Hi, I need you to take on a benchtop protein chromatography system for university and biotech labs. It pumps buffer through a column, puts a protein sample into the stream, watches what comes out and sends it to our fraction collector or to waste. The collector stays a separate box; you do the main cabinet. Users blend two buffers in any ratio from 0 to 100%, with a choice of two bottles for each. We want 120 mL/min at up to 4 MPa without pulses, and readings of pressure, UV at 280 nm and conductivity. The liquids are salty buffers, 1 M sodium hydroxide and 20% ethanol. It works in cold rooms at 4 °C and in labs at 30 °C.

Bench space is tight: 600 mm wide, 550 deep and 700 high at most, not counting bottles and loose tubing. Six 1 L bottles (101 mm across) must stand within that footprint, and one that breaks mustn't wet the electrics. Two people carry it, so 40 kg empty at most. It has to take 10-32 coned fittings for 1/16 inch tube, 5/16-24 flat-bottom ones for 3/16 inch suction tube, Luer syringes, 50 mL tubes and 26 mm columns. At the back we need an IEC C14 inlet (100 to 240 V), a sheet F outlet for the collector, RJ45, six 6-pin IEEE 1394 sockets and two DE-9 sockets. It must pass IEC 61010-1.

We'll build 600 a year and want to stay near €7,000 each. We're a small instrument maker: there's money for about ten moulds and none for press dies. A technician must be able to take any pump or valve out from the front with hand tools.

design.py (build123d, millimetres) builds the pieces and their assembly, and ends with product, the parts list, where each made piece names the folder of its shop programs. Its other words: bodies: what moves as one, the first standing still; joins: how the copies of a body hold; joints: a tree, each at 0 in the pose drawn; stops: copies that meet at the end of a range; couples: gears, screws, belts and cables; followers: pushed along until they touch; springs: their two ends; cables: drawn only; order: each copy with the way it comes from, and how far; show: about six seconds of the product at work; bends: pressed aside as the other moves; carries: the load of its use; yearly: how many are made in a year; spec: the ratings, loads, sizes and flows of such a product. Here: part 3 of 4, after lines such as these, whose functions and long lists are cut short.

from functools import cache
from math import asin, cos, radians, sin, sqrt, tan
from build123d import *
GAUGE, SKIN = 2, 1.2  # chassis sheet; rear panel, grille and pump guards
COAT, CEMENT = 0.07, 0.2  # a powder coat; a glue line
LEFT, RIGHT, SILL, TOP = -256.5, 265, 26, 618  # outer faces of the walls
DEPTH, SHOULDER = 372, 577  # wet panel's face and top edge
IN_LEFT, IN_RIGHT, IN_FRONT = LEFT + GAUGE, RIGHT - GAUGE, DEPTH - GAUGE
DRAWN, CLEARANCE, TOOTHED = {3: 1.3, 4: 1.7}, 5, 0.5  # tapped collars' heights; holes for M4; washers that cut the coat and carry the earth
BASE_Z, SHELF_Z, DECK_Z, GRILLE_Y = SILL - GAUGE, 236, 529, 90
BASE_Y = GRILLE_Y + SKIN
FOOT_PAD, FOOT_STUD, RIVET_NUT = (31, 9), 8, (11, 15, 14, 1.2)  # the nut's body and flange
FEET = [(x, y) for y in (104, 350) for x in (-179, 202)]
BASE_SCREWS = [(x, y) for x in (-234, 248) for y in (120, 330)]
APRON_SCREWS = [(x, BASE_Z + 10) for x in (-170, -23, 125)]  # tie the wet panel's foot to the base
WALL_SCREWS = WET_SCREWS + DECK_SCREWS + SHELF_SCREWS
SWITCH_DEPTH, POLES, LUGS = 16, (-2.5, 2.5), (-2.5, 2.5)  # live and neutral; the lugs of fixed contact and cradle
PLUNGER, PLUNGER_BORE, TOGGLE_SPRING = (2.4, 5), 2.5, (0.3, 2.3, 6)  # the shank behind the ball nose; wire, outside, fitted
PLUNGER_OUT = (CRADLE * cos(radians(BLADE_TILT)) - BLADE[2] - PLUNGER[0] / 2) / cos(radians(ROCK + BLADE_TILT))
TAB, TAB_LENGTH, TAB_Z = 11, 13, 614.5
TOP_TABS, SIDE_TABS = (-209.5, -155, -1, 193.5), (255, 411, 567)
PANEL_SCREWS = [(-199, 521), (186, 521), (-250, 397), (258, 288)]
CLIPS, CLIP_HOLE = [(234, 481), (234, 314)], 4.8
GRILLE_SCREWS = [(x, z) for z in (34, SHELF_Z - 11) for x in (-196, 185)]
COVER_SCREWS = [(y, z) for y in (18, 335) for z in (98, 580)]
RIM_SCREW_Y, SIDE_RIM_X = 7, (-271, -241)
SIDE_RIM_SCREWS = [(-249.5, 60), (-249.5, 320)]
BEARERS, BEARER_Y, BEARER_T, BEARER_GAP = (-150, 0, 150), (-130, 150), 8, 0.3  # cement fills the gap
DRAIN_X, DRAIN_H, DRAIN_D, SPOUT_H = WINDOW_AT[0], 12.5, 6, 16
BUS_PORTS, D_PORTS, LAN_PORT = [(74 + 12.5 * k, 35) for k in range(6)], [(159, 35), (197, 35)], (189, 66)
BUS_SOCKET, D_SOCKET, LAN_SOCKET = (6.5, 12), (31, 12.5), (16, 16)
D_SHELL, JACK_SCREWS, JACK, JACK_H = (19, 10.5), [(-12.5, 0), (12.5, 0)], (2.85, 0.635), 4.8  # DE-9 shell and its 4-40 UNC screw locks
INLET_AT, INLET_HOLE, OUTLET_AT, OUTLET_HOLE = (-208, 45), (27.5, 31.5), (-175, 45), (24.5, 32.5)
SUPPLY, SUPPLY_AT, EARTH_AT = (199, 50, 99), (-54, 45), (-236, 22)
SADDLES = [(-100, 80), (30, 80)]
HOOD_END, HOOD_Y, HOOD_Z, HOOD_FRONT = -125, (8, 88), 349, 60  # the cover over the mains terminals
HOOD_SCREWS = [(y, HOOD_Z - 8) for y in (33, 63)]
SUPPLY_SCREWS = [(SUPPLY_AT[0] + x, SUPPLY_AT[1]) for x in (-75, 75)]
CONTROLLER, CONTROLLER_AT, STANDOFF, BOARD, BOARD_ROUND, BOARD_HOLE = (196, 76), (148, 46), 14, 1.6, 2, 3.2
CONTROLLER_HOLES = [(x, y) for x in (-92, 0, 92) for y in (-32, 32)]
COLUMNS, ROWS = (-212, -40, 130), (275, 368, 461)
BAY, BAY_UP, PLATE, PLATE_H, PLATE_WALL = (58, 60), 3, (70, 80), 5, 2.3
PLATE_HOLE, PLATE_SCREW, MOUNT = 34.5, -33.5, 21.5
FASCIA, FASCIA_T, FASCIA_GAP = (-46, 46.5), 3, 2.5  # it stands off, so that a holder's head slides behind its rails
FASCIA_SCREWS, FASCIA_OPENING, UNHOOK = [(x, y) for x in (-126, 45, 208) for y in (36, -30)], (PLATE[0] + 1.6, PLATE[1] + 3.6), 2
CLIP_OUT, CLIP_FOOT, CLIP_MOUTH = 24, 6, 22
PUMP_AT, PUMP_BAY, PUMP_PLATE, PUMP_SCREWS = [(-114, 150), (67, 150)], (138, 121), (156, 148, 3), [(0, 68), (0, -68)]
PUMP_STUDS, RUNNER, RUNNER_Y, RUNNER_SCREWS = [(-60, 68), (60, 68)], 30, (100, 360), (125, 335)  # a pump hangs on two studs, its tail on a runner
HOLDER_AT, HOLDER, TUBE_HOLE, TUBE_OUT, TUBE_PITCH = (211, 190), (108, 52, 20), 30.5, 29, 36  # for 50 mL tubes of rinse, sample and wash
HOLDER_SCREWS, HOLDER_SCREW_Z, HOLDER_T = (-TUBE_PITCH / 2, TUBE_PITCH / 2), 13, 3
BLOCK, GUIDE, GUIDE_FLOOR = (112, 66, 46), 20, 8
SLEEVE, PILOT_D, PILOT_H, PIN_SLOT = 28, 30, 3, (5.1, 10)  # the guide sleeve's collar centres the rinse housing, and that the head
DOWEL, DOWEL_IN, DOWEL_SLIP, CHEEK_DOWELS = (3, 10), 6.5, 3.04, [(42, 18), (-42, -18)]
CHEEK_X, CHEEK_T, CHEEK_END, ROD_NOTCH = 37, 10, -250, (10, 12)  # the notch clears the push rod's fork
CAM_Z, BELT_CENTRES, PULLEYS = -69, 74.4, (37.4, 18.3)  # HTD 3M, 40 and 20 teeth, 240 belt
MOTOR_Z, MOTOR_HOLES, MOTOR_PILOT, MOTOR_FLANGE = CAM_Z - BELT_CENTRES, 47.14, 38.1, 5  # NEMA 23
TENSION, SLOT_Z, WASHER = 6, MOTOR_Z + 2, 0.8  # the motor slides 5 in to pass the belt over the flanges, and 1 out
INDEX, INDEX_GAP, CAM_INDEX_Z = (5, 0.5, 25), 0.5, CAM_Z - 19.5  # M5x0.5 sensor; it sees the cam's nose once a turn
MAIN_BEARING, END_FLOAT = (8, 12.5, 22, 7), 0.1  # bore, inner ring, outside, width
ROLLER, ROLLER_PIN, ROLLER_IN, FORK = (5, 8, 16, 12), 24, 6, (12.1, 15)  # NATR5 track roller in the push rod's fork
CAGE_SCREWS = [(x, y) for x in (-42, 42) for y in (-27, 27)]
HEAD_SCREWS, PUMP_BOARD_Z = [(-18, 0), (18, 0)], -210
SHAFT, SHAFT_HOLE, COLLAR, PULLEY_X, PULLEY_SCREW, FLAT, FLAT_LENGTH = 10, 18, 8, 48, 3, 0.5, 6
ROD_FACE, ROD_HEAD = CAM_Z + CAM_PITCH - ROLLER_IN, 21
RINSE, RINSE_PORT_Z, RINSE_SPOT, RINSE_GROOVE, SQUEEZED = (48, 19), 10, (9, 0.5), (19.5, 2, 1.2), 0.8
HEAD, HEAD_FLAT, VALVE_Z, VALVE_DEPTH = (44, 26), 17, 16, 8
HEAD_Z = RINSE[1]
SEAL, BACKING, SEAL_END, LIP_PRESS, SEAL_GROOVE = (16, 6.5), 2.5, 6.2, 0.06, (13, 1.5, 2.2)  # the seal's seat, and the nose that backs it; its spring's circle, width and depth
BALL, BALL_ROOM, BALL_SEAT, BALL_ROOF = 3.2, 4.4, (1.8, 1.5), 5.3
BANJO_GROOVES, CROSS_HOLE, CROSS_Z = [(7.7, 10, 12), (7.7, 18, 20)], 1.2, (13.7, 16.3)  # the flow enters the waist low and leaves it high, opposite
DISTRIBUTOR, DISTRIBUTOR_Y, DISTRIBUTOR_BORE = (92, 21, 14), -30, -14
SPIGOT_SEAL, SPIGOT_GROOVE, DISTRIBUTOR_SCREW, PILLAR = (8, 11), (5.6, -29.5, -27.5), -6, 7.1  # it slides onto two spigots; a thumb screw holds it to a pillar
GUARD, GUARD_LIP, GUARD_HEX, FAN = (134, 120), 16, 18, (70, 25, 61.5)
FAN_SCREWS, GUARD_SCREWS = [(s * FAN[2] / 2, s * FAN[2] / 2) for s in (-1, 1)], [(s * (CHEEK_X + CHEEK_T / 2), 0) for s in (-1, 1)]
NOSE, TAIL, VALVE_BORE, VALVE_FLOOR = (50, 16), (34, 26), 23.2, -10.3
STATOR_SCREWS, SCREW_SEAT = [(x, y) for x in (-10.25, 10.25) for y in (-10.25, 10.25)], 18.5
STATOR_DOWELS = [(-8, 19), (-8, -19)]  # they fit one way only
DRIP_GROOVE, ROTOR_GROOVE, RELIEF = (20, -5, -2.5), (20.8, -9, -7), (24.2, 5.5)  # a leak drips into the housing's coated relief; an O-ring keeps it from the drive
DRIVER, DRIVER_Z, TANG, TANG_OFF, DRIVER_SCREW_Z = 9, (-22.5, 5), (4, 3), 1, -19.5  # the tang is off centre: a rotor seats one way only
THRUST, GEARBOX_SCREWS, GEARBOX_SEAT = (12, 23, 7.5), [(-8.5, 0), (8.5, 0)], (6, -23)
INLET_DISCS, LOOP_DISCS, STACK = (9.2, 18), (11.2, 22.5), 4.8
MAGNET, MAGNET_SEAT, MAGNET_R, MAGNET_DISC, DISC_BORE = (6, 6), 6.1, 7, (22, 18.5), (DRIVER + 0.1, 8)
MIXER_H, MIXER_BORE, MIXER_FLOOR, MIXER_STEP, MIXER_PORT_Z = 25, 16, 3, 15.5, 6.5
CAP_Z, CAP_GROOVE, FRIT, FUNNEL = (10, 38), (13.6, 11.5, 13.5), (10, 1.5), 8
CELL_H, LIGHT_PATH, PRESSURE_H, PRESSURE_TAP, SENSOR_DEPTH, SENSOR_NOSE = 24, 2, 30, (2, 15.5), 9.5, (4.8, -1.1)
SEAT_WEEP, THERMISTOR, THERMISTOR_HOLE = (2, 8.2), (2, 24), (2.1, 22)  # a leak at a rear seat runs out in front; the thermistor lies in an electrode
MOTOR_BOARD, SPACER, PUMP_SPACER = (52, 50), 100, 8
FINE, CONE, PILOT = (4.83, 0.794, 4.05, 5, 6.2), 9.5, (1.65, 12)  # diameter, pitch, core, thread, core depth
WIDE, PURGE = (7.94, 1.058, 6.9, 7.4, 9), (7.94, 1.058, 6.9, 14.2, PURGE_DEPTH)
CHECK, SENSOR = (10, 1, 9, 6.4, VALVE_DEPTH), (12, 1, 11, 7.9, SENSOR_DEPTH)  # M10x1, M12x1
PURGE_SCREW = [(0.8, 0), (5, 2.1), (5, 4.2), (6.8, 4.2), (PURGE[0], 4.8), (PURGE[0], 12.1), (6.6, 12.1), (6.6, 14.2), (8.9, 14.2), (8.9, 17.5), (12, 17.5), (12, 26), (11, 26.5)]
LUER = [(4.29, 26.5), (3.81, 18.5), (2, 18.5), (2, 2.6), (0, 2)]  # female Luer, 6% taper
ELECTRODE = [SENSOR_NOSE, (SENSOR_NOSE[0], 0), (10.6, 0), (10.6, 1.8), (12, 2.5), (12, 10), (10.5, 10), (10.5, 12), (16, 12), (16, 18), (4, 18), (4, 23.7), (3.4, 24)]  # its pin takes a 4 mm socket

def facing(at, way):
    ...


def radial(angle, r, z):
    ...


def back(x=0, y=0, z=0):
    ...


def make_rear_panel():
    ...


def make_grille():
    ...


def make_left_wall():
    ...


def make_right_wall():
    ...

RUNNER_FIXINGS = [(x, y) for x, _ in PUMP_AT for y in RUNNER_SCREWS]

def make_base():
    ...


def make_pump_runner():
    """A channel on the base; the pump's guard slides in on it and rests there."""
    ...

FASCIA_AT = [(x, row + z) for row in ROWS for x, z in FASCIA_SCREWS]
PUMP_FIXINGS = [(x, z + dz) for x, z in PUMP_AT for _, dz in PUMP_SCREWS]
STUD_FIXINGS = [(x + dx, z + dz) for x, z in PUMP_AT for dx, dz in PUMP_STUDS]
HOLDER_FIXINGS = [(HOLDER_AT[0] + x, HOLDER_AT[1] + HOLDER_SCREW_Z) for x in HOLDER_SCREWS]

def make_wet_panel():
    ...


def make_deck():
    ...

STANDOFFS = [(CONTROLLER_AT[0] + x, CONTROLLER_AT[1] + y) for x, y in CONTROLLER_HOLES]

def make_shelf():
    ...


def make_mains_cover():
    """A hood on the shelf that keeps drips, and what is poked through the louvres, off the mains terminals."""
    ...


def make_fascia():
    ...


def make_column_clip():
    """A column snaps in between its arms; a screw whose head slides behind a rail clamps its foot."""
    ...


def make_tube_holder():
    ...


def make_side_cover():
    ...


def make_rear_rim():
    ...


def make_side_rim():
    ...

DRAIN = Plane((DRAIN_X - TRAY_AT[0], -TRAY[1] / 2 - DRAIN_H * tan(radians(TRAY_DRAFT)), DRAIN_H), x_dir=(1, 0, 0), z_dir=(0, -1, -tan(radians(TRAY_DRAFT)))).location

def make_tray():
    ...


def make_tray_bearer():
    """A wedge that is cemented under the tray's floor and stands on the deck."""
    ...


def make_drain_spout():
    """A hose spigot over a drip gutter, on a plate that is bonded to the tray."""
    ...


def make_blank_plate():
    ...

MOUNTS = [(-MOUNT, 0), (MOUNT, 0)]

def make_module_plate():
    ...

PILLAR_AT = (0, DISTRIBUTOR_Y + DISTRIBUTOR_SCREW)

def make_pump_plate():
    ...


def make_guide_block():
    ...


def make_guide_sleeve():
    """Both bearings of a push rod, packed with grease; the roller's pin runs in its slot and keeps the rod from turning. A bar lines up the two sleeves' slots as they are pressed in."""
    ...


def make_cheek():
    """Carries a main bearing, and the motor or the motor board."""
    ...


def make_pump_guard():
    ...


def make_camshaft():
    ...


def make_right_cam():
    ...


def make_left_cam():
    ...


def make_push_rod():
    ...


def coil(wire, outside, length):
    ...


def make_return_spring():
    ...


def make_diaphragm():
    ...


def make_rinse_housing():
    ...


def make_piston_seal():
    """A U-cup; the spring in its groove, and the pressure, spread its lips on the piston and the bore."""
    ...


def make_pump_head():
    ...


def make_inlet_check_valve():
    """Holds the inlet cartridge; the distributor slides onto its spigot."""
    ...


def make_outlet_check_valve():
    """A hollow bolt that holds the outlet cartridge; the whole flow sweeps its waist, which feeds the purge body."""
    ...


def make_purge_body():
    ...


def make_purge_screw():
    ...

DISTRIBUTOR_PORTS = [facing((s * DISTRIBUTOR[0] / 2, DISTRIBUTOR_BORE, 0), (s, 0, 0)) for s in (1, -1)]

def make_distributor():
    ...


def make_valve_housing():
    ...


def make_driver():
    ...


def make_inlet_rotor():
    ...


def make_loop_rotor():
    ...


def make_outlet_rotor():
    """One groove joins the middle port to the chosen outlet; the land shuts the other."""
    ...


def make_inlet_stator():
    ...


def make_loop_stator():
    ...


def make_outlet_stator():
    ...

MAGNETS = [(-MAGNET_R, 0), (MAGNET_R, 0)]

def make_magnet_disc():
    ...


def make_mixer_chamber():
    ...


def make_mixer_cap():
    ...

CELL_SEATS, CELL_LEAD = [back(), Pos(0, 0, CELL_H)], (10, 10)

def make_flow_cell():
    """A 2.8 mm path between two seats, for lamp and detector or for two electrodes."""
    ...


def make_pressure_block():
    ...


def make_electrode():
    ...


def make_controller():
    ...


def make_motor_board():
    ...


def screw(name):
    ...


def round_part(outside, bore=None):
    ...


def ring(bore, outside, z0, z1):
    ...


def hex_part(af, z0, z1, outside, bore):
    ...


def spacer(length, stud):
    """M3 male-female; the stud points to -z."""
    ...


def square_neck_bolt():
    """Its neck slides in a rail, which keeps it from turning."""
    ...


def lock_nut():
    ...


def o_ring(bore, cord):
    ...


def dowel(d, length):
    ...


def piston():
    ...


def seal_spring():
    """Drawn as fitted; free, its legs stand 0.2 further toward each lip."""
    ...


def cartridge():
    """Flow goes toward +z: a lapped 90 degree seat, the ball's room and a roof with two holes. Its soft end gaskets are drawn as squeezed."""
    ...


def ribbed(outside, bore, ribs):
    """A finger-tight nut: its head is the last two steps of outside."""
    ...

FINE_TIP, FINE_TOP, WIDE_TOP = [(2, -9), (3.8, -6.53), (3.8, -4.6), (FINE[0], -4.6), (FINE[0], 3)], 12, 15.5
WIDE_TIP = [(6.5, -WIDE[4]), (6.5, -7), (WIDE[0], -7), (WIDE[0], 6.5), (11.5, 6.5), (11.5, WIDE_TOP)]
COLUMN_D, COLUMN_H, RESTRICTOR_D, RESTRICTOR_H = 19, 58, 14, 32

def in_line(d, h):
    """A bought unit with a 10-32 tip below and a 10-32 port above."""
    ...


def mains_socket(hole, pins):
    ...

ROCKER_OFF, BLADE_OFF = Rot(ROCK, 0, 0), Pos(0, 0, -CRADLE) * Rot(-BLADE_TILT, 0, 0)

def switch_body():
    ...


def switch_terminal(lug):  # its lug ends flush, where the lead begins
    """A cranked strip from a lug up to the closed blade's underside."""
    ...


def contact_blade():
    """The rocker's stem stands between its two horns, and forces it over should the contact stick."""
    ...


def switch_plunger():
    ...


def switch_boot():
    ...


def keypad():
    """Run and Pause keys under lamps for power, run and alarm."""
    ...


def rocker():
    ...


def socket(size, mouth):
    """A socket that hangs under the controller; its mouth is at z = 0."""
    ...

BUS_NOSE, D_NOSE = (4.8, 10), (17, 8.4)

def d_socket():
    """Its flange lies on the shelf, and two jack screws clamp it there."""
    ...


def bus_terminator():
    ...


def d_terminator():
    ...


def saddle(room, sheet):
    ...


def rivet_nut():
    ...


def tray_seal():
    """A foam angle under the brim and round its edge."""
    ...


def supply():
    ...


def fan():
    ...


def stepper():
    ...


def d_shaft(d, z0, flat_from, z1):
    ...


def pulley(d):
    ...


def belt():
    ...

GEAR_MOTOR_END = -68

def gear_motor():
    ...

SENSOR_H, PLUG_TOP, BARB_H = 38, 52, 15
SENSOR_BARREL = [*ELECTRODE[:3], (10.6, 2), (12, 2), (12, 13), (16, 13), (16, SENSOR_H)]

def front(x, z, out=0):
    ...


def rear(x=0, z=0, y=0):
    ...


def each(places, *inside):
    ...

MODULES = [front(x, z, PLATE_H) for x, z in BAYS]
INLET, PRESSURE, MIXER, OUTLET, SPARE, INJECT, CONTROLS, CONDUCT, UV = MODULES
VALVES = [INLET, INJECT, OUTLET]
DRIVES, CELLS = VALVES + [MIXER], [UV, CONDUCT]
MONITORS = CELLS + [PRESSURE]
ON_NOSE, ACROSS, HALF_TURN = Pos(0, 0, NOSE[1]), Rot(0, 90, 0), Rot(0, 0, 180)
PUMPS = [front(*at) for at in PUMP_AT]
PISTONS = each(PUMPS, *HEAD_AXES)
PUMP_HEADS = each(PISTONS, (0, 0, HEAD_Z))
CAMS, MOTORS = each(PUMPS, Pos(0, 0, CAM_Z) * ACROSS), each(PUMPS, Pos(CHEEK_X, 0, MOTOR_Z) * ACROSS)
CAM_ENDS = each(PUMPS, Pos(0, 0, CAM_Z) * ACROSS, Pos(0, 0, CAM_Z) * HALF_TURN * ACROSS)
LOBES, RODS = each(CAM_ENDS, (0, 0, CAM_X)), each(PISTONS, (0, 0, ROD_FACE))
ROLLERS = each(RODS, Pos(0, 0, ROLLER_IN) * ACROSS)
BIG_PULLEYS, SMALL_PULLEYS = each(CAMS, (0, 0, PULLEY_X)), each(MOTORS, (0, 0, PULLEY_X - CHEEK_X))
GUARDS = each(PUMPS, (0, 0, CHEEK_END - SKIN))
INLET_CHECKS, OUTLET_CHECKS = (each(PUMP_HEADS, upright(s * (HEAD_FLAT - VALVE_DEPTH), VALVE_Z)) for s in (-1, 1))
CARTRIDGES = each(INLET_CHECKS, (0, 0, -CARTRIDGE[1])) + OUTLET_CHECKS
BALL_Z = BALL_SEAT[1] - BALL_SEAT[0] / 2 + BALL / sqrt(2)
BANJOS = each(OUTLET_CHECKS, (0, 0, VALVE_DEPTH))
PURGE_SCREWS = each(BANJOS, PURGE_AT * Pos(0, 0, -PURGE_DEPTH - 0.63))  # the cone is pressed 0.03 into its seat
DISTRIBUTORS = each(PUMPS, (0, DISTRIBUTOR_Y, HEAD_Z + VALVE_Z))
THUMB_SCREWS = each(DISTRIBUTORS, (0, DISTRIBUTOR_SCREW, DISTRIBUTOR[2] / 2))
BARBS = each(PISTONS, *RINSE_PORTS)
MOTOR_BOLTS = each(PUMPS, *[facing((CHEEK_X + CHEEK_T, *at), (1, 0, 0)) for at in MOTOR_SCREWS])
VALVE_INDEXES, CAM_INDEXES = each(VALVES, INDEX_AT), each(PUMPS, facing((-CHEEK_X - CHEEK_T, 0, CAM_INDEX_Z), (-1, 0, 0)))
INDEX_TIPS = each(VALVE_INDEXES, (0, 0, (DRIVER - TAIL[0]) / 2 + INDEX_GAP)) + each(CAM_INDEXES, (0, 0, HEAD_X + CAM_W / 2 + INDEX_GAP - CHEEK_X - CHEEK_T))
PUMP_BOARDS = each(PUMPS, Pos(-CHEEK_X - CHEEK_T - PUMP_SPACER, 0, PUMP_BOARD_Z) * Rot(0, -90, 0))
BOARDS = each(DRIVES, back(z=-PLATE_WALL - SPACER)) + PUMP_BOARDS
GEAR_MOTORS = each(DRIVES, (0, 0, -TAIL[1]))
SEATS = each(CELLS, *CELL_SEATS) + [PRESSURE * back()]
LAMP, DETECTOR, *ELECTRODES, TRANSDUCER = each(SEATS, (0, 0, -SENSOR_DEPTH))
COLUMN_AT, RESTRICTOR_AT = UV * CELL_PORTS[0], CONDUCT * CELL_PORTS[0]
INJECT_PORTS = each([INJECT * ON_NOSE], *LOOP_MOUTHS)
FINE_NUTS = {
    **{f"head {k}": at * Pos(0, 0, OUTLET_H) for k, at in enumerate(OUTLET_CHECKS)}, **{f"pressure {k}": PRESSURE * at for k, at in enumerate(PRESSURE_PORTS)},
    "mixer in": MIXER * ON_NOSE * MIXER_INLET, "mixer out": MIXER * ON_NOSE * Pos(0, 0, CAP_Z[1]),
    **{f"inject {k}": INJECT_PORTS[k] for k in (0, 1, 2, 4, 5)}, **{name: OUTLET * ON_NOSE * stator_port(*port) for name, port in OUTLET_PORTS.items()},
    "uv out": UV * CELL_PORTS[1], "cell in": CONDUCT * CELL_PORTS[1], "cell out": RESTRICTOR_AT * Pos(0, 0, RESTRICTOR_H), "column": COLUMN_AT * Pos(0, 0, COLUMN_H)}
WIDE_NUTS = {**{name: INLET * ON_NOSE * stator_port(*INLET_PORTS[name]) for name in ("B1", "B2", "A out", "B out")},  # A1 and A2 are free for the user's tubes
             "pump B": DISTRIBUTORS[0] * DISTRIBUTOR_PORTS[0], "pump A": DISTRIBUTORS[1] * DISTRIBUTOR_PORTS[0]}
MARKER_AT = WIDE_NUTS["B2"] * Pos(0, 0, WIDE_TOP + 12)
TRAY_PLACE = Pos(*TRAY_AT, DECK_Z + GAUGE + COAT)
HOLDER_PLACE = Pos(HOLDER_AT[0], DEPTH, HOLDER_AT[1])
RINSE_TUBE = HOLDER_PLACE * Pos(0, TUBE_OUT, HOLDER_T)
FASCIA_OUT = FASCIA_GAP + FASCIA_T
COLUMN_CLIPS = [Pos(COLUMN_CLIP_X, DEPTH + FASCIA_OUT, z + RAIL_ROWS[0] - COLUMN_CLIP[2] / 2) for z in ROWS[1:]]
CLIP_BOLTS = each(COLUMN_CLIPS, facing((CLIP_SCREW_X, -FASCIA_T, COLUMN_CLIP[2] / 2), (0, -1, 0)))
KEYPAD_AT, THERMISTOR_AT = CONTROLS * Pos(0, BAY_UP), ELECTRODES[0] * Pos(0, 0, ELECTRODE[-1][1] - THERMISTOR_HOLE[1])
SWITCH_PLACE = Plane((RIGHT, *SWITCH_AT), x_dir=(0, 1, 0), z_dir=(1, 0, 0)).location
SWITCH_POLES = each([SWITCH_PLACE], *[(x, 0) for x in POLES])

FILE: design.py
BLADES, PLUNGERS = each(SWITCH_POLES, BLADE_OFF), each(SWITCH_POLES, ROCKER_OFF * Pos(0, 0, -PLUNGER_OUT))
TOGGLES = each(PLUNGERS, (0, 0, PLUNGER[1]))
CONTROLLER_PLACE = Pos(*CONTROLLER_AT, SHELF_Z + STANDOFF)
SUPPLY_PLACE, EARTH_PLACE = Pos(*SUPPLY_AT, SHELF_Z + GAUGE), Pos(*EARTH_AT, SHELF_Z + GAUGE)
EARTH_LUGS = each([EARTH_PLACE], (0, 0, TOOTHED), (0, 0, 5))  # the incoming earth lies lowest, under a nut of its own
EARTHED = {  # the screws that have a toothed washer
    "Base screw": [back(*at, BASE_Z) for at in BASE_SCREWS], "Grille screw": [rear(*at, GRILLE_Y) for at in GRILLE_SCREWS], "Panel screw": [rear(*at) for at in PANEL_SCREWS],
    "Pump screw": [front(*at, PUMP_PLATE[2]) for at in PUMP_FIXINGS], "Wall screw": [facing((RIGHT, *at), (1, 0, 0)) for at in WALL_SCREWS],
    "Hood screw": [facing((LEFT, *at), (-1, 0, 0)) for at in HOOD_SCREWS]}
ON_WASHER = {name: each(places, (0, 0, TOOTHED)) for name, places in EARTHED.items()}
SCREWS = {  # those in the pumps' and valves' drives go in with threadlocker, as do the pistons
    "Panel screw": "ISO7045 M4x6", "Grille screw": "ISO7045 M4x6", "Base screw": "ISO7380 M4x8", "Wall screw": "ISO7380 M4x8", "Fascia screw": "ISO7380 M4x10",
    "Hood screw": "ISO7380 M4x8", "Apron screw": "ISO7380 M4x8", "Runner screw": "ISO7380 M4x8",
    "Cover screw": "TAPPING 2.9x9.5", "Rim screw": "TAPPING 2.9x9.5", "Holder screw": "ISO7380 M4x8", "Supply screw": "ISO7380 M4x6", "Controller screw": "ISO7045 M3x6",
    "Module screw": "ISO4762 M3x8", "Pump screw": "ISO7380 M4x8", "Cage screw": "ISO4762 M5x60", "Head screw": "ISO4762 M4x55", "Motor screw": "ISO4762 M4x25",
    "Guard screw": "ISO7380 M4x8", "Fan screw": "ISO7380 M4x35", "Cam screw": "ISO4026 M4x6", "Pulley screw": "ISO4026 M3x5", "Driver screw": "ISO4026 M3x3",
    "Gearbox screw": "ISO4762 M3x8", "Stator screw": "ISO7045 M3x25", "Monitor screw": "ISO7045 M3x10", "Board screw": "ISO7045 M3x6"}


def copies(part, places):
    return [place * part for place in places]


def screws(name, places):
    return copies(screw(SCREWS[name]), places)


if __name__ == "__main__":
    foot = round_part([(FOOT_PAD[0], 0), (FOOT_PAD[0], FOOT_PAD[1] - 1.5), (FOOT_PAD[0] - 4, FOOT_PAD[1])], [(12, 4), (12, FOOT_PAD[1])])
    foot_stud = round_part([(12, 4), (12, FOOT_PAD[1] + 0.5), (FOOT_STUD, FOOT_PAD[1] + 1.5), (FOOT_STUD, 42)])
    sensor, check_valve, ball = round_part(SENSOR_BARREL), cartridge(), Pos(0, 0, BALL_Z) * Sphere(BALL / 2)
    rinse_valve = hex_part(7, 0, 8, [(5, -4.5), (5, 0), (3.2, 8), (3.2, 11), (4, 11), (2.8, BARB_H)], [(1.8, -4.5), (1.8, BARB_H)])
    assembly = Compound(children=[
        Pos(0, 0, BASE_Z) * make_base(),  # Base-1
        Plane.YZ.offset(LEFT).location * make_left_wall(),  # Left wall-1
        Plane.YZ.offset(IN_RIGHT).location * make_right_wall(),  # Right wall-1
        rear(y=DEPTH) * make_wet_panel(),  # Wet panel-1
        Pos(0, 0, DECK_Z) * make_deck(),  # Deck-1
        Pos(0, 0, SHELF_Z) * make_shelf(),  # Shelf-1
        Pos(0, 0, HOOD_Z) * make_mains_cover(),  # Mains cover-1
        *copies(make_pump_runner(), [Plane.YZ.offset(x - RUNNER / 2).location for x, _ in PUMP_AT]),  # Pump runner
        *copies(round_part([(4, 0), (4, 11.5), (3.1, 12)]), [front(*at, -GAUGE) for at in STUD_FIXINGS]),  # Pump stud
        rear(y=BASE_Y) * make_grille(),  # Grille-1
        rear(y=SKIN) * make_rear_panel(),  # Rear panel-1
        Location() * make_side_cover(),  # Side cover-1
        Location() * make_rear_rim(),  # Rear rim-1
        Location() * make_side_rim(),  # Side rim-1
        TRAY_PLACE * make_tray(),  # Tray-1
        TRAY_PLACE * tray_seal(),  # Tray seal-1
        *copies(make_tray_bearer(), [TRAY_PLACE * Plane.YZ.offset(x - BEARER_T / 2).location for x in BEARERS]),  # Tray bearer
        TRAY_PLACE * DRAIN * Pos(0, 0, CEMENT) * make_drain_spout(),  # Drain spout-1
        *copies(make_fascia(), [rear(0, z, DEPTH + FASCIA_OUT) for z in ROWS]),  # Fascia
        *copies(ring(4.3, 9, 0, FASCIA_GAP), [front(*at) for at in FASCIA_AT]),  # Fascia spacer
        *copies(make_column_clip(), COLUMN_CLIPS),  # Column clip
        *copies(square_neck_bolt(), CLIP_BOLTS),  # Clip screw
        *copies(ribbed([(6, 0), (6, 3.9), (12, 3.9), (12, 6.9)], [(3, 0), (3, 6.9)], 24), each(CLIP_BOLTS, back(z=-FASCIA_T - CLIP_FOOT))),  # Clip nut
        HOLDER_PLACE * make_tube_holder(),  # Tube holder-1
        RINSE_TUBE * round_part([(5, -102), (29.3, -87), (29.3, 0), (35, 0), (35, 13)], [(3, -100.5), (27.3, -86.5), (27.3, 11), (12, 11), (12, 13)]),  # Rinse tube-1
        *copies(foot, [Pos(*at) for at in FEET]),  # Foot pad
        *copies(foot_stud, [Pos(*at) for at in FEET]),  # Foot stud
        *copies(rivet_nut(), [Pos(*at, BASE_Z) for at in FEET]),  # Rivet nut
        *copies(saddle(20, SKIN), [rear(*at) for at in CLIPS]),  # Hose clip
        *copies(saddle(10, GAUGE), [Pos(*at, SHELF_Z + GAUGE) for at in SADDLES]),  # Wire saddle
        *copies(toothed := ring(4.3, 8, 0, TOOTHED), sum(EARTHED.values(), [])),  # Toothed washer
        *screws("Panel screw", ON_WASHER["Panel screw"]),  # Panel screw
        *screws("Grille screw", ON_WASHER["Grille screw"]),  # Grille screw
        *screws("Base screw", ON_WASHER["Base screw"]),  # Base screw
        *screws("Wall screw", [facing((LEFT, *at), (-1, 0, 0)) for at in WALL_SCREWS] + ON_WASHER["Wall screw"]),  # Wall screw

        *screws("Cover screw", [facing((IN_LEFT, *at), (1, 0, 0)) for at in COVER_SCREWS]),  # Cover screw
        *screws("Rim screw", [back(*at, TOP - GAUGE) for at in SIDE_RIM_SCREWS] + [back(x, RIM_SCREW_Y, TAB_Z - SKIN) for x in TOP_TABS[1:]]),  # Rim screw
        *screws("Fascia screw", [front(*at, FASCIA_OUT) for at in FASCIA_AT]),  # Fascia screw
        *screws("Hood screw", ON_WASHER["Hood screw"]),  # Hood screw
        *screws("Apron screw", [front(*at) for at in APRON_SCREWS]),  # Apron screw
        *screws("Runner screw", [back(*at, BASE_Z) for at in RUNNER_FIXINGS]),  # Runner screw
        *screws("Holder screw", [front(*at, HOLDER_T) for at in HOLDER_FIXINGS]),  # Holder screw

        CONTROLLER_PLACE * make_controller(),  # Controller-1
        *copies(ring(3, 4.2, 0, STANDOFF), [Pos(*at, SHELF_Z) for at in STANDOFFS]),  # Standoff
        *screws("Controller screw", each([CONTROLLER_PLACE * Pos(0, 0, BOARD)], *CONTROLLER_HOLES)),  # Controller screw
        *copies(socket(BUS_SOCKET, BUS_NOSE), [Pos(*at, SHELF_Z) for at in BUS_PORTS]),  # Bus socket
        *copies(d_socket(), [Pos(*at, SHELF_Z) for at in D_PORTS]),  # D socket
        *copies(hex_part(4.75, 0, JACK_H, [(JACK[0], -7), (JACK[0], 0)], [(JACK[0], 1), (JACK[0], JACK_H)]), each([back(*at, SHELF_Z) for at in D_PORTS], *JACK_SCREWS)),  # Jack screw
        Pos(*LAN_PORT, SHELF_Z) * socket(LAN_SOCKET, (11.9, 7)),  # Network socket-1
        *copies(bus_terminator(), [Pos(*at, SHELF_Z) for at in BUS_PORTS]),  # Bus terminator
        Pos(*D_PORTS[0], SHELF_Z) * d_terminator(),  # D terminator-1
        back(*INLET_AT, SHELF_Z) * mains_socket(INLET_HOLE, True),  # Mains inlet-1
        back(*OUTLET_AT, SHELF_Z) * mains_socket(OUTLET_HOLE, False),  # Mains outlet-1
        SWITCH_PLACE * switch_body(),  # Mains switch-1
        SWITCH_PLACE * rocker(),  # Rocker-1
        *copies(switch_plunger(), PLUNGERS),  # Switch plunger
        *copies(coil(*TOGGLE_SPRING), TOGGLES),  # Toggle spring
        *copies(contact_blade(), BLADES),  # Contact blade
        *copies(switch_terminal(LUGS[0]), SWITCH_POLES),  # Fixed contact
        *copies(switch_terminal(LUGS[1]), SWITCH_POLES),  # Cradle contact
        SWITCH_PLACE * switch_boot(),  # Switch boot-1
        SUPPLY_PLACE * supply(),  # Power supply-1
        *screws("Supply screw", [back(*at, SHELF_Z) for at in SUPPLY_SCREWS]),  # Supply screw
        Pos(*EARTH_AT, SHELF_Z) * round_part([(4, 0), (4, 15.5), (3.1, 16)]),  # Earth stud-1
        *copies(toothed, each([EARTH_PLACE], *[(0, 0, z) for z in (0, 1.3, 5.8)])),  # Earth washer
        *copies(ring(4.3, 9, 0, 0.8), EARTH_LUGS),  # Earth lug
        *copies(hex_part(7, 0, 3.2, None, [(4, 0), (4, 3.2)]), each(EARTH_LUGS, (0, 0, 1.3))),  # Earth nut

        *copies(make_pump_plate(), PUMPS),  # Pump plate
        *copies(make_guide_block(), PUMPS),  # Guide block
        *copies(make_guide_sleeve(), PISTONS),  # Guide sleeve
        *copies(dowel(*DOWEL), each(PUMPS, *[back(*at, DOWEL_IN - BLOCK[2]) for at in CHEEK_DOWELS]) + each(VALVES, *[(*at, NOSE[1] - DOWEL_IN) for at in STATOR_DOWELS])),  # Dowel
        *copies(make_cheek(), each(PUMPS, Location(), HALF_TURN)),  # Cheek
        *copies(make_camshaft(), CAMS),  # Camshaft
        *copies(make_right_cam(), LOBES[::2]),  # Right cam
        *copies(make_left_cam(), LOBES[1::2]),  # Left cam
        *screws("Cam screw", each(LOBES, radial(90, SHAFT / 2 - FLAT + 6, COLLAR / 2))),  # Cam screw
        *copies(ring(*ROLLER[:2], -ROLLER[3] / 2, ROLLER[3] / 2), ROLLERS),  # Roller inner
        *copies(ring(ROLLER[1] + 0.1, ROLLER[2], 0.5 - ROLLER[3] / 2, ROLLER[3] / 2 - 0.5), ROLLERS),  # Roller outer
        *copies(dowel(ROLLER[0], ROLLER_PIN), each(ROLLERS, (0, 0, -ROLLER_PIN / 2))),  # Roller pin
        *copies(ring(*MAIN_BEARING[:2], 0, MAIN_BEARING[3]), each(CAM_ENDS, (0, 0, CHEEK_X))),  # Main bearing inner
        *copies(ring(MAIN_BEARING[1] + 0.5, MAIN_BEARING[2], 0, MAIN_BEARING[3]), each(CAM_ENDS, (0, 0, CHEEK_X))),  # Main bearing outer
        *copies(stepper(), MOTORS),  # Pump motor
        *copies(d_shaft(8, -10, 8, 25), MOTORS),  # Pump motor shaft
        *copies(ring(4.3, 9, 0, WASHER), MOTOR_BOLTS),  # Motor washer
        *screws("Motor screw", each(MOTOR_BOLTS, (0, 0, WASHER))),  # Motor screw
        *copies(lock_nut(), each(MOTOR_BOLTS, back(z=-CHEEK_T - MOTOR_FLANGE))),  # Motor nut
        *copies(pulley(PULLEYS[0]), BIG_PULLEYS),  # Cam pulley
        *copies(pulley(PULLEYS[1]), SMALL_PULLEYS),  # Motor pulley
        *screws("Pulley screw", each(BIG_PULLEYS + SMALL_PULLEYS, radial(90, 4 - FLAT + 5, PULLEY_SCREW))),  # Pulley screw
        *copies(belt(), BIG_PULLEYS),  # Belt
        *screws("Cage screw", each(each(PUMPS, (0, 0, PUMP_PLATE[2])), *CAGE_SCREWS)),  # Cage screw
        *copies(make_push_rod(), RODS),  # Push rod
        *copies(make_return_spring(), each(PISTONS, (0, 0, ROD_FACE + ROD_HEAD))),  # Return spring
        *copies(make_diaphragm(), each(PISTONS, (0, 0, PILOT_H))),  # Diaphragm
        *copies(piston(), each(PISTONS, (0, 0, PILOT_H + SQUEEZED))),  # Piston
        *copies(make_rinse_housing(), PISTONS),  # Rinse housing
        *copies(o_ring(18, 1.5), each(PUMP_HEADS, (0, 0, -RINSE_GROOVE[2] / 2))),  # Rinse O-ring
        *copies(rinse_valve, BARBS[::2]),  # Rinse inlet valve
        *copies(rinse_valve, BARBS[1::2]),  # Rinse outlet valve
        *copies(make_pump_head(), PUMP_HEADS),  # Pump head
        *copies(make_piston_seal(), PUMP_HEADS),  # Piston seal
        *copies(seal_spring(), each(PUMP_HEADS, (0, 0, SEAL_END - SEAL_GROOVE[2]))),  # Seal spring
        *screws("Head screw", each(each(PUMP_HEADS, (0, 0, HEAD[1])), *HEAD_SCREWS)),  # Head screw
        *copies(make_inlet_check_valve(), INLET_CHECKS),  # Inlet check valve
        *copies(make_outlet_check_valve(), OUTLET_CHECKS),  # Outlet check valve
        *copies(check_valve, CARTRIDGES),  # Check cartridge
        *copies(ball, CARTRIDGES),  # Check ball
        *copies(make_purge_body(), BANJOS),  # Purge body
        *copies(o_ring(7.5, 1.5), each(OUTLET_CHECKS, *[(0, 0, sum(groove[1:]) / 2) for groove in BANJO_GROOVES])),  # Banjo O-ring
        *copies(make_purge_screw(), PURGE_SCREWS),  # Purge screw
        *copies(o_ring(6.5, 1.5), each(PURGE_SCREWS, (0, 0, PURGE_SCREW[6][1] + 1))),  # Purge O-ring
        *copies(o_ring(5.5, 1.5), each(INLET_CHECKS, (0, 0, sum(SPIGOT_GROOVE[1:]) / 2))),  # Spigot O-ring
        *copies(make_distributor(), DISTRIBUTORS),  # Distributor
        *copies(ring(4, PILLAR, 0, HEAD_Z + VALVE_Z - DISTRIBUTOR[2] / 2), each(PUMPS, PILLAR_AT)),  # Pillar
        *copies(ribbed([(4, -20), (4, 0), (8, 0), (8, 6), (16, 6), (16, 9.5)], None, 30), THUMB_SCREWS),  # Thumb screw
        *copies(ribbed(WIDE_TIP, None, 12), each(DISTRIBUTORS, DISTRIBUTOR_PORTS[1])),  # Port plug
        *copies(make_pump_guard(), GUARDS),  # Pump guard
        *screws("Guard screw", each(GUARDS, *[back(*at) for at in GUARD_SCREWS])),  # Guard screw
        *copies(fan(), each(GUARDS, (0, 0, SKIN))),  # Fan
        *screws("Fan screw", each(GUARDS, *[back(*at) for at in FAN_SCREWS])),  # Fan screw
        *copies(lock_nut(), each(GUARDS, *[(*at, SKIN + FAN[1]) for at in FAN_SCREWS])),  # Fan nut
        *copies(spacer(PUMP_SPACER, 6), each(each(PUMP_BOARDS, (0, 0, -PUMP_SPACER)), *MOUNTS)),  # Short spacer
        *screws("Pump screw", ON_WASHER["Pump screw"]),  # Pump screw

        *copies(make_module_plate(), DRIVES + MONITORS + [CONTROLS]),  # Module plate
        SPARE * make_blank_plate(),  # Blank plate-1
        KEYPAD_AT * keypad(),  # Keypad-1
        *screws("Module screw", each(MODULES, (0, PLATE_SCREW))),  # Module screw
        *copies(make_valve_housing(), DRIVES),  # Valve housing
        *copies(gear := gear_motor(), GEAR_MOTORS[:3]),  # Valve motor
        *copies(gear_shaft := d_shaft(4, -8, 4, 12), GEAR_MOTORS[:3]),  # Valve motor shaft
        GEAR_MOTORS[3] * gear,  # Mixer motor-1
        GEAR_MOTORS[3] * gear_shaft,  # Mixer motor shaft-1
        *screws("Gearbox screw", each(each(DRIVES, (0, 0, GEARBOX_SEAT[1])), *GEARBOX_SCREWS)),  # Gearbox screw
        *copies(make_driver(), DRIVES),  # Driver
        *screws("Driver screw", each(DRIVES, radial(90, 2 - FLAT + 3, DRIVER_SCREW_Z))),  # Driver screw
        *copies(ring(*THRUST[:2], 0, 5), each(VALVES, (0, 0, VALVE_FLOOR))),  # Thrust bearing
        *copies(ring(THRUST[0], THRUST[1] - 0.2, 5, THRUST[2]), each(VALVES, (0, 0, VALVE_FLOOR))),  # Thrust race
        INLET * Pos(0, 0, VALVE_FLOOR + THRUST[2]) * ring(*INLET_DISCS, 0, STACK),  # Inlet valve spring-1
        *copies(ring(*LOOP_DISCS, 0, STACK), each(VALVES[1:], (0, 0, VALVE_FLOOR + THRUST[2]))),  # Loop valve spring
        *copies(round_part([(INDEX[0], 0), INDEX[::2]]), INDEX_TIPS),  # Index sensor
        *copies(hex_part(8, 0, 2.7, None, [(INDEX[0], 0), (INDEX[0], 2.7)]), VALVE_INDEXES + CAM_INDEXES),  # Index nut
        INLET * ON_NOSE * make_inlet_rotor(),  # Inlet rotor-1
        INLET * ON_NOSE * make_inlet_stator(),  # Inlet stator-1
        INJECT * ON_NOSE * make_loop_rotor(),  # Loop rotor-1
        INJECT * ON_NOSE * make_loop_stator(),  # Loop stator-1
        OUTLET * ON_NOSE * make_outlet_rotor(),  # Outlet rotor-1
        OUTLET * ON_NOSE * make_outlet_stator(),  # Outlet stator-1
        *copies(o_ring(20.5, 1.5), each(VALVES, (0, 0, NOSE[1] + sum(ROTOR_GROOVE[1:]) / 2))),  # Rotor O-ring
        *screws("Stator screw", each(each(DRIVES, (0, 0, NOSE[1] + SCREW_SEAT)), *STATOR_SCREWS)),  # Stator screw
        *copies(spacer(SPACER, 8), each(DRIVES, *[back(*at, -PLATE_WALL) for at in MOUNTS])),  # Long spacer
        *copies(make_motor_board(), BOARDS),  # Motor board
        *screws("Board screw", each(each(BOARDS, (0, 0, BOARD)), *MOUNTS)),  # Board screw
        MIXER * Pos(0, 0, NOSE[1] - 0.5) * make_magnet_disc(),  # Magnet disc-1
        *copies(round_part([(MAGNET[0], 0), MAGNET]), each([MIXER * Pos(0, 0, NOSE[1] - 0.5 - MAGNET[1])], *MAGNETS)),  # Magnet
        MIXER * ON_NOSE * make_mixer_chamber(),  # Mixer chamber-1
        MIXER * ON_NOSE * Pos(0, 0, MIXER_FLOOR + 3) * ACROSS * round_part([(3, -7.5), (6, -6), (6, 6), (3, 7.5)]),  # Stir bar-1
        MIXER * ON_NOSE * make_mixer_cap(),  # Mixer cap-1
        MIXER * ON_NOSE * Pos(0, 0, sum(CAP_GROOVE[1:]) / 2) * o_ring(13.5, 1.5),  # Cap O-ring-1
        MIXER * ON_NOSE * Pos(0, 0, CAP_Z[0]) * round_part([(FRIT[0], 0), FRIT]),  # Filter frit-1
        *copies(make_flow_cell(), CELLS),  # Flow cell
        PRESSURE * make_pressure_block(),  # Pressure block-1
        *copies(o_ring(5, 1.5), each(SEATS, (0, 0, -SENSOR_DEPTH - 0.6))),  # Sensor O-ring
        LAMP * sensor,  # UV lamp-1
        DETECTOR * round_part(SENSOR_BARREL, [(7.96, SENSOR_H - 8), (7.96, SENSOR_H)]),  # UV detector-1
        DETECTOR * round_part([(8, SENSOR_H - 8), (8, SENSOR_H), (10, SENSOR_H), (10, PLUG_TOP - 4), (5, PLUG_TOP)]),  # Detector plug-1
        THERMISTOR_AT * round_part([(THERMISTOR[0], 0), THERMISTOR]),  # Thermistor-1
        *copies(round_part([(4.2, -6), (4.2, 0), (7, 0), (7, 1.5)], [(3, -6), (3, 1.5)]), each(CELLS, (*CELL_LEAD, CELL_H))),  # Lead grommet
        TRANSDUCER * sensor,  # Pressure transducer-1
        *copies(make_electrode(), ELECTRODES),  # Electrode
        *screws("Monitor screw", each(MONITORS, *[back(*at, -PLATE_WALL) for at in MOUNTS])),  # Monitor screw
        COLUMN_AT * in_line(COLUMN_D, COLUMN_H),  # Column-1
        RESTRICTOR_AT * in_line(RESTRICTOR_D, RESTRICTOR_H),  # Flow restrictor-1
        *copies(ribbed([*FINE_TIP, (9, 3), (9, FINE_TOP)], [(1.6, -9), (1.6, FINE_TOP)], 10), FINE_NUTS.values()),  # Fine fitting
        *copies(ribbed(WIDE_TIP, [(3, -WIDE[4]), (3, -6), (4.8, -6), (4.8, 9), (8.5, 12), (8.5, WIDE_TOP)], 24), WIDE_NUTS.values()),  # Wide fitting
        INJECT_PORTS[3] * ribbed([*FINE_TIP, (9, 3), (9, 21)], [(1, -9), (1, 13), (LUER[1][0], 13), (LUER[0][0], 21)], 10),  # Syringe port-1
        MARKER_AT * ring(4.8, 7.5, 0, 13),  # Tube marker-1
    ])


# ---- Tubing and wiring
def point(place, *at):
    return tuple((place * Pos(*at or (0, 0, 0))).position)


def way(place, sign=1):
    return tuple(Plane(place).z_dir * sign)


def run(d, finish, start, *stops, body="frame"):
    """A tube or wire that leaves start along its z, passes each (point, direction), and enters the last stop against its z."""
    return {"d": d, "finish": finish, "through": [[body, point(start), way(start)]] + [
        ["frame", point(stop), way(stop, -1)] if isinstance(stop, Location) else ["frame", *stop] for stop in stops]}


FINE_END = {name: at * Pos(0, 0, FINE_TOP) for name, at in FINE_NUTS.items()}
WIDE_END = {name: at * Pos(0, 0, WIDE_TOP) for name, at in WIDE_NUTS.items()}
BARB_END = each(BARBS, (0, 0, BARB_H))
DRAIN_END = TRAY_PLACE * DRAIN * Pos(0, 0, CEMENT + SPOUT_H)
UP, DOWN, TO_LEFT, TO_RIGHT, TO_REAR, TO_FRONT = (0, 0, 1), (0, 0, -1), (-1, 0, 0), (1, 0, 0), (0, -1, 0), (0, 1, 0)
CLEAR_Y = DEPTH + 75  # in front of all modules
RINSE_LOOP = [(-14, 55, TO_RIGHT), (2, 38, DOWN), (0, 0, DOWN), (-8, -38, DOWN), (11, -57, TO_RIGHT)]  # over one head, down between the two, round the pillar and under the next


def capillary(a, b, *via, **on):
    return run(1.6, "#d9c49a plastic", FINE_END[a], *via, *([FINE_END[b]] if b else []), **on)


def wire(finish, *route, d=2.4):
    return run(d, finish + " rubber", *route)


def terminal(place, x, y, z, direction=UP):
    return place * facing((x, y, z), direction)


INLET_BACK, OUTLET_BACK = back(*INLET_AT, SHELF_Z), back(*OUTLET_AT, SHELF_Z)
IN_L, IN_N, IN_E = (terminal(INLET_BACK, x, y, -28, DOWN) for x, y in ((-5, -8), (-5, 8), (6, 0)))
OUT_L, OUT_N, OUT_E = (terminal(OUTLET_BACK, x, y, -28, DOWN) for x, y in ((-5, -8), (-5, 8), (6, 0)))
SWITCH_L, SWITCHED_L, SWITCH_N, SWITCHED_N = (terminal(SWITCH_PLACE, x, y, -SWITCH_DEPTH, DOWN) for x in POLES for y in LUGS)
PSU_L, PSU_N, PSU_E, PSU_MINUS, PSU_PLUS = (terminal(SUPPLY_PLACE, -SUPPLY[0] / 2 + 6, 0, 20 + 14 * k, TO_FRONT) for k in range(5))
(EARTH_IN, EARTH), SADDLE_Z = (terminal(lug, 4.5, 0, 0.4, TO_RIGHT) for lug in EARTH_LUGS), SHELF_Z + GAUGE + 7
# Connectors on the boards: the middle of each
POWER_AT, MODULE_BUS, SENSOR_INPUTS = (-81, 22), [(-63 + 16 * k, 22) for k in range(6)], [(84, y) for y in (22, 8, -6, -19)]
KEYPAD_INPUT = (64, 29)
BUS_AT, MOTOR_AT, FAN_AT, ENCODER_AT, SENSOR_AT = (-10, 19.5), (10, 19.5), (-16, -19.5), (-3, -19.5), (10, -19.5)
MOTOR_LEADS = each(GEAR_MOTORS, back(0, 6, GEAR_MOTOR_END)) + each(MOTORS, facing((28.2, 15, -48), (1, 0, 0)))


def plug(board, at):
    return terminal(board, *at, BOARD)


def ahead(place, distance):
    return point(place, 0, 0, distance), way(place)


def switch_lead(colour, end, pole, dy, dz):
    """A double-insulated lead from under the mains cover, through the saddles, to the switch in its boot."""
    return wire(colour, end, ((-165, 78 + dy, 290 + 3 * dz), TO_RIGHT), *[((x, y + dy, SADDLE_Z + dz), TO_RIGHT) for x, y in SADDLES], ((150, 120 + dy, 265 + dz), (0.95, 0.25, 0.15)), (point(pole, 0, 0, 26), TO_RIGHT), pole)


CABLES = [
    run(4.76, "clear", WIDE_END["B2"], ahead(MARKER_AT, 16), ((-235, CLEAR_Y + 10, 470), UP), ((-185, 340, 630), (0.4, -0.5, 0.7)), ((0, 250, 708), TO_RIGHT), ((72, 200, 668), DOWN), ((0, 170, 560), (-0.7, 0, -0.7))),
    run(4.76, "clear", WIDE_END["B1"], ((-262, CLEAR_Y, 470), UP), ((-175, 340, 620), (0.5, -0.5, 0.7)), ((-45, 250, 686), TO_RIGHT), ((20, 200, 645), DOWN), ((-20, 190, 560), (-0.5, 0, -0.9)), body="inlet nut"),
    run(4.76, "clear", WIDE_END["A out"], ((-60, CLEAR_Y + 15, 150), (0.7, 0, -0.7)), WIDE_END["pump A"]),
    run(4.76, "clear", WIDE_END["B out"], ((-235, DEPTH + 50, 150), DOWN), WIDE_END["pump B"]),
    *[capillary(f"head {k}", f"pressure {k}", *[((-92, DEPTH + 36, 300), UP)] * (k == 1)) for k in range(4)],
    capillary("pressure 4", "mixer in", ((60, CLEAR_Y - 10, 232), TO_RIGHT)), capillary("mixer out", "inject 0", body="mixer cap"),
    capillary("inject 2", "inject 5", ((130, CLEAR_Y + 30, 368), (-0.5, 0, -0.87))),  # the sample loop
    capillary("column", "inject 1", ((85, CLEAR_Y - 15, 520), DOWN), body="column"), capillary("inject 4", None, ((190, CLEAR_Y, 200), DOWN)),
    capillary("uv out", "cell in", ((45, DEPTH + 30, 412), TO_LEFT)), capillary("cell out", "outlet in", ((-90, CLEAR_Y, 510), (-0.5, 0, -0.87))),
    capillary("collector", None, ((-266, DEPTH + 10, 322), TO_REAR), ((-266, 150, 322), TO_REAR)),  # to the collector
    capillary("waste", None, ((-266, DEPTH + 10, 306), TO_REAR), ((-266, 150, 306), TO_REAR)),  # to waste
    run(10, "clear", DRAIN_END, ahead(DRAIN_END, 12), ((DRAIN_X, -70, 475), DOWN), ((DRAIN_X, -70, 40), DOWN)),  # the tray's drain hose, 8 bore, pushed onto the spout; it ends below the sockets
    run(5, "clear", BARB_END[0], ((-100, CLEAR_Y - 30, 70), TO_RIGHT), ((140, CLEAR_Y - 15, 70), TO_RIGHT), ((HOLDER_AT[0], CLEAR_Y - 12, HOLDER_AT[1]), UP),
        terminal(RINSE_TUBE, 0, 2.7, 25), terminal(RINSE_TUBE, 0, 2.7, -85)),
    *[run(5, "clear", BARB_END[a], *[((x + dx, DEPTH + RINSE_PORT_Z, PUMP_AT[0][1] + dz), heading) for dx, dz, heading in RINSE_LOOP], BARB_END[b]) for a, b, x in ((1, 2, -114), (3, 4, -23), (5, 6, 67))],
    run(5, "clear", BARB_END[7], terminal(RINSE_TUBE, 0, -2.7, 18), terminal(RINSE_TUBE, 0, -2.7, 0)),
    switch_lead("brown", IN_L, SWITCH_L, -1.5, -1.5), switch_lead("blue", IN_N, SWITCH_N, 1.5, -1.5),
    switch_lead("brown", PSU_L, SWITCHED_L, -1.5, 1.5), switch_lead("blue", PSU_N, SWITCHED_N, 1.5, 1.5),
    wire("green", IN_E, EARTH_IN), wire("green", EARTH, ((-175, 75, 305), TO_RIGHT), PSU_E),
    wire("brown", PSU_L, OUT_L), wire("blue", PSU_N, OUT_N), wire("green", EARTH, ((-205, 30, 300), TO_RIGHT), OUT_E),  # the outlet is switched too
    *[wire(colour, end, ((-125, 78, 310 + dx), TO_RIGHT), ((40, 85, 300 + dx), TO_RIGHT), plug(CONTROLLER_PLACE, (POWER_AT[0] + dx, POWER_AT[1]))) for colour, end, dx in (("black", PSU_MINUS, -2.5), ("red", PSU_PLUS, 2.5))],  # pin 1 is ground, pin 2 is +24 V
    *[wire("grey", plug(CONTROLLER_PLACE, at), *via, plug(board, BUS_AT), d=4) for at, board, via in zip(MODULE_BUS, BOARDS, [[]] * 4 + [[((x + 95, 150, 225), DOWN)] for x, _ in PUMP_AT])],
    *[wire("black", lead, ((point(board, 0, 34, 0)), way(board)), plug(board, MOTOR_AT), d=3) for lead, board in zip(MOTOR_LEADS, BOARDS[:4])],
    *[wire("black", lead, (point(board, 10, 44, -10), way(board)), plug(board, MOTOR_AT), d=3) for lead, board in zip(MOTOR_LEADS[4:], PUMP_BOARDS)],
    *[wire("grey", terminal(motor, 0, -6, GEAR_MOTOR_END, DOWN), (point(board, ENCODER_AT[0], -34, 0), way(board)), plug(board, ENCODER_AT), d=2.5) for motor, board in zip(GEAR_MOTORS[:3], BOARDS)],
    *[wire("black", tip * Pos(0, 0, INDEX[2]), (point(board, SENSOR_AT[0], -36, 0), way(board)), plug(board, SENSOR_AT), d=2.5) for tip, board in zip(INDEX_TIPS, BOARDS[:3])],
    *[wire("black", tip * Pos(0, 0, INDEX[2]), plug(board, SENSOR_AT), d=2.5) for tip, board in zip(INDEX_TIPS[3:], PUMP_BOARDS)],
    *[wire(colour, terminal(guard, -20 + k, -33, SKIN + FAN[1]), (point(board, FAN_AT[0] + k, -44, -10), way(board)), plug(board, (FAN_AT[0] + k, FAN_AT[1])), d=1.5)
      for guard, board in zip(GUARDS, PUMP_BOARDS) for colour, k in (("red", -1.25), ("black", 1.25))],
    *[wire(colour, LAMP * Pos(k, 0, SENSOR_H), plug(CONTROLLER_PLACE, (SENSOR_INPUTS[0][0], SENSOR_INPUTS[0][1] + k)), d=1.5) for colour, k in (("red", -2), ("black", 0), ("white", 2))],

    *[wire("grey", end, plug(CONTROLLER_PLACE, at), d=3) for end, at in ((TRANSDUCER * Pos(0, 0, SENSOR_H), SENSOR_INPUTS[2]), (ELECTRODES[0] * Pos(1.5, 0, ELECTRODE[-1][1]), SENSOR_INPUTS[3]),
                                                                            (THERMISTOR_AT * Pos(0, 0, THERMISTOR[1]), SENSOR_INPUTS[3]), (KEYPAD_AT * back(), KEYPAD_INPUT))],
    *[wire("grey", end, (point(cell, *CELL_LEAD, CELL_H + 28), TO_REAR), (point(cell, *CELL_LEAD, -15), TO_REAR), plug(CONTROLLER_PLACE, at), d=3)
      for end, cell, at in ((DETECTOR * Pos(0, 0, PLUG_TOP), UV, SENSOR_INPUTS[1]), (ELECTRODES[1] * Pos(1.5, 0, ELECTRODE[-1][1]), CONDUCT, SENSOR_INPUTS[3]))]]


# ---- The product
def n(piece, *numbers):
    return [f"{piece}-{k}" for k in numbers]


def some(piece, count, k=1):
    """The k-th set of count copies."""
    return n(piece, *range(count * (k - 1) + 1, count * k + 1))


def put(names, direction=None, travel=30, **how):
    return {"put": names, **({"from": direction, "travel": travel} if direction else {}), **how}


def group(name, direction, travel, *steps):
    return [{"group": name, "steps": list(steps)}, put(["@" + name], direction, travel)]


def hooked(place):
    """A faceplate leaves its bay bottom first, drops off its hooks and is drawn out."""
    return {"turn": {"at": point(place, 0, PLATE[1] / 2, -PLATE_H), "axis": TO_RIGHT, "angle": 3}, "path": [(0, 0, -UNHOOK), (0, 25, 0), (0, 0, 8), (0, 110, 0)]}


def module(name, place, *steps):
    return [{"group": name, "steps": list(steps)}, put(["@" + name], **hooked(place))]


def on_washers(piece, numbers, direction, travel=30):
    before = sum(len(EARTHED[name]) for name in list(EARTHED)[:list(EARTHED).index(piece)]) - (len(WALL_SCREWS) if piece == "Wall screw" else 0)
    return [put(n("Toothed washer", *[before + k for k in numbers]), direction, travel), put(n(piece, *numbers), direction, travel)]


def screwed_in(piece, places):
    """One step for each fitting, along the axis of its port."""
    return [put(n(piece, k), way(place), 14) for k, place in enumerate(places.values(), 1)]


def thread(size, top, bottom, male=False, place=Location()):
    return {"male": male, "d": size[0], "pitch": size[1], "from": point(place, 0, 0, top), "to": point(place, 0, 0, bottom)}


def ports(size, *places):
    return [thread(size, 0, -size[3], place=place) for place in places]


def made(piece, material, finish, **more):
    return {piece: {"folder": piece.lower().replace(" ", "_"), "material": material, "finish": finish, **more}}


def bought(name, finish, material, grams, **more):
    return {"bought": name, "finish": finish, "material": material, "grams": grams, **more}


WHITE, RED, BLACK, M3, M4, M5 = "#ebebe8 paint", "#4a0a14 plastic", "#2b2b30 plastic", (3, 0.5), (4, 0.7), (5, 0.8)
PLASTIC_WHITE, SPRING_STAINLESS, HARD_STAINLESS = "#ebebe8 plastic", "stainless spring steel 301", "stainless steel 420"
NEMA, GEARED, FAST, THRUST_NAME, ROCKER = ("stepper motor NEMA 23 x 56, 24 V 1.2 N m holding", "gear motor 25 mm 24 V 5 W, 30 rpm, 0.8 N m intermittent, with encoder",
                                           "gear motor 25 mm 24 V 3 W, 600 rpm", "stainless thrust ball bearing SF12-23M",
                                           "two-pole rocker switch 250 V 10 A, 4 N; toggle springs 1 N/mm, free length 9")
TRACK_ROLLER, CHECK_VALVE = "sealed track roller NATR5, 5 x 16 x 12", "check valve cartridge 6 x 7: ruby ball, lapped sapphire seat, PEEK body"
GEAR_THREADS = [thread(M3, 0, -6, place=Pos(*at)) for at in GEARBOX_SCREWS]
FINE_MALE, WIDE_MALE, SENSOR_MALE = thread(FINE, 3, -4.6, True), thread(WIDE, 6.5, -7, True), thread(SENSOR, 2.5, 10, True)
PULLEY_THREAD = [thread(M3, 9, 4, place=radial(90, 0, PULLEY_SCREW))]
PIECES = {
    **{k: v for piece in ("Base", "Left wall", "Right wall", "Wet panel", "Deck", "Shelf", "Grille", "Rear panel", "Pump guard", "Pump runner", "Mains cover") for k, v in made(piece, "steel DC01", WHITE).items()},
    **made("Fascia", "aluminium 5052-H32", "#d9d9d9 paint"), **made("Pump plate", "aluminium 5052-H32", WHITE), **made("Tube holder", "aluminium 5052-H32", WHITE),
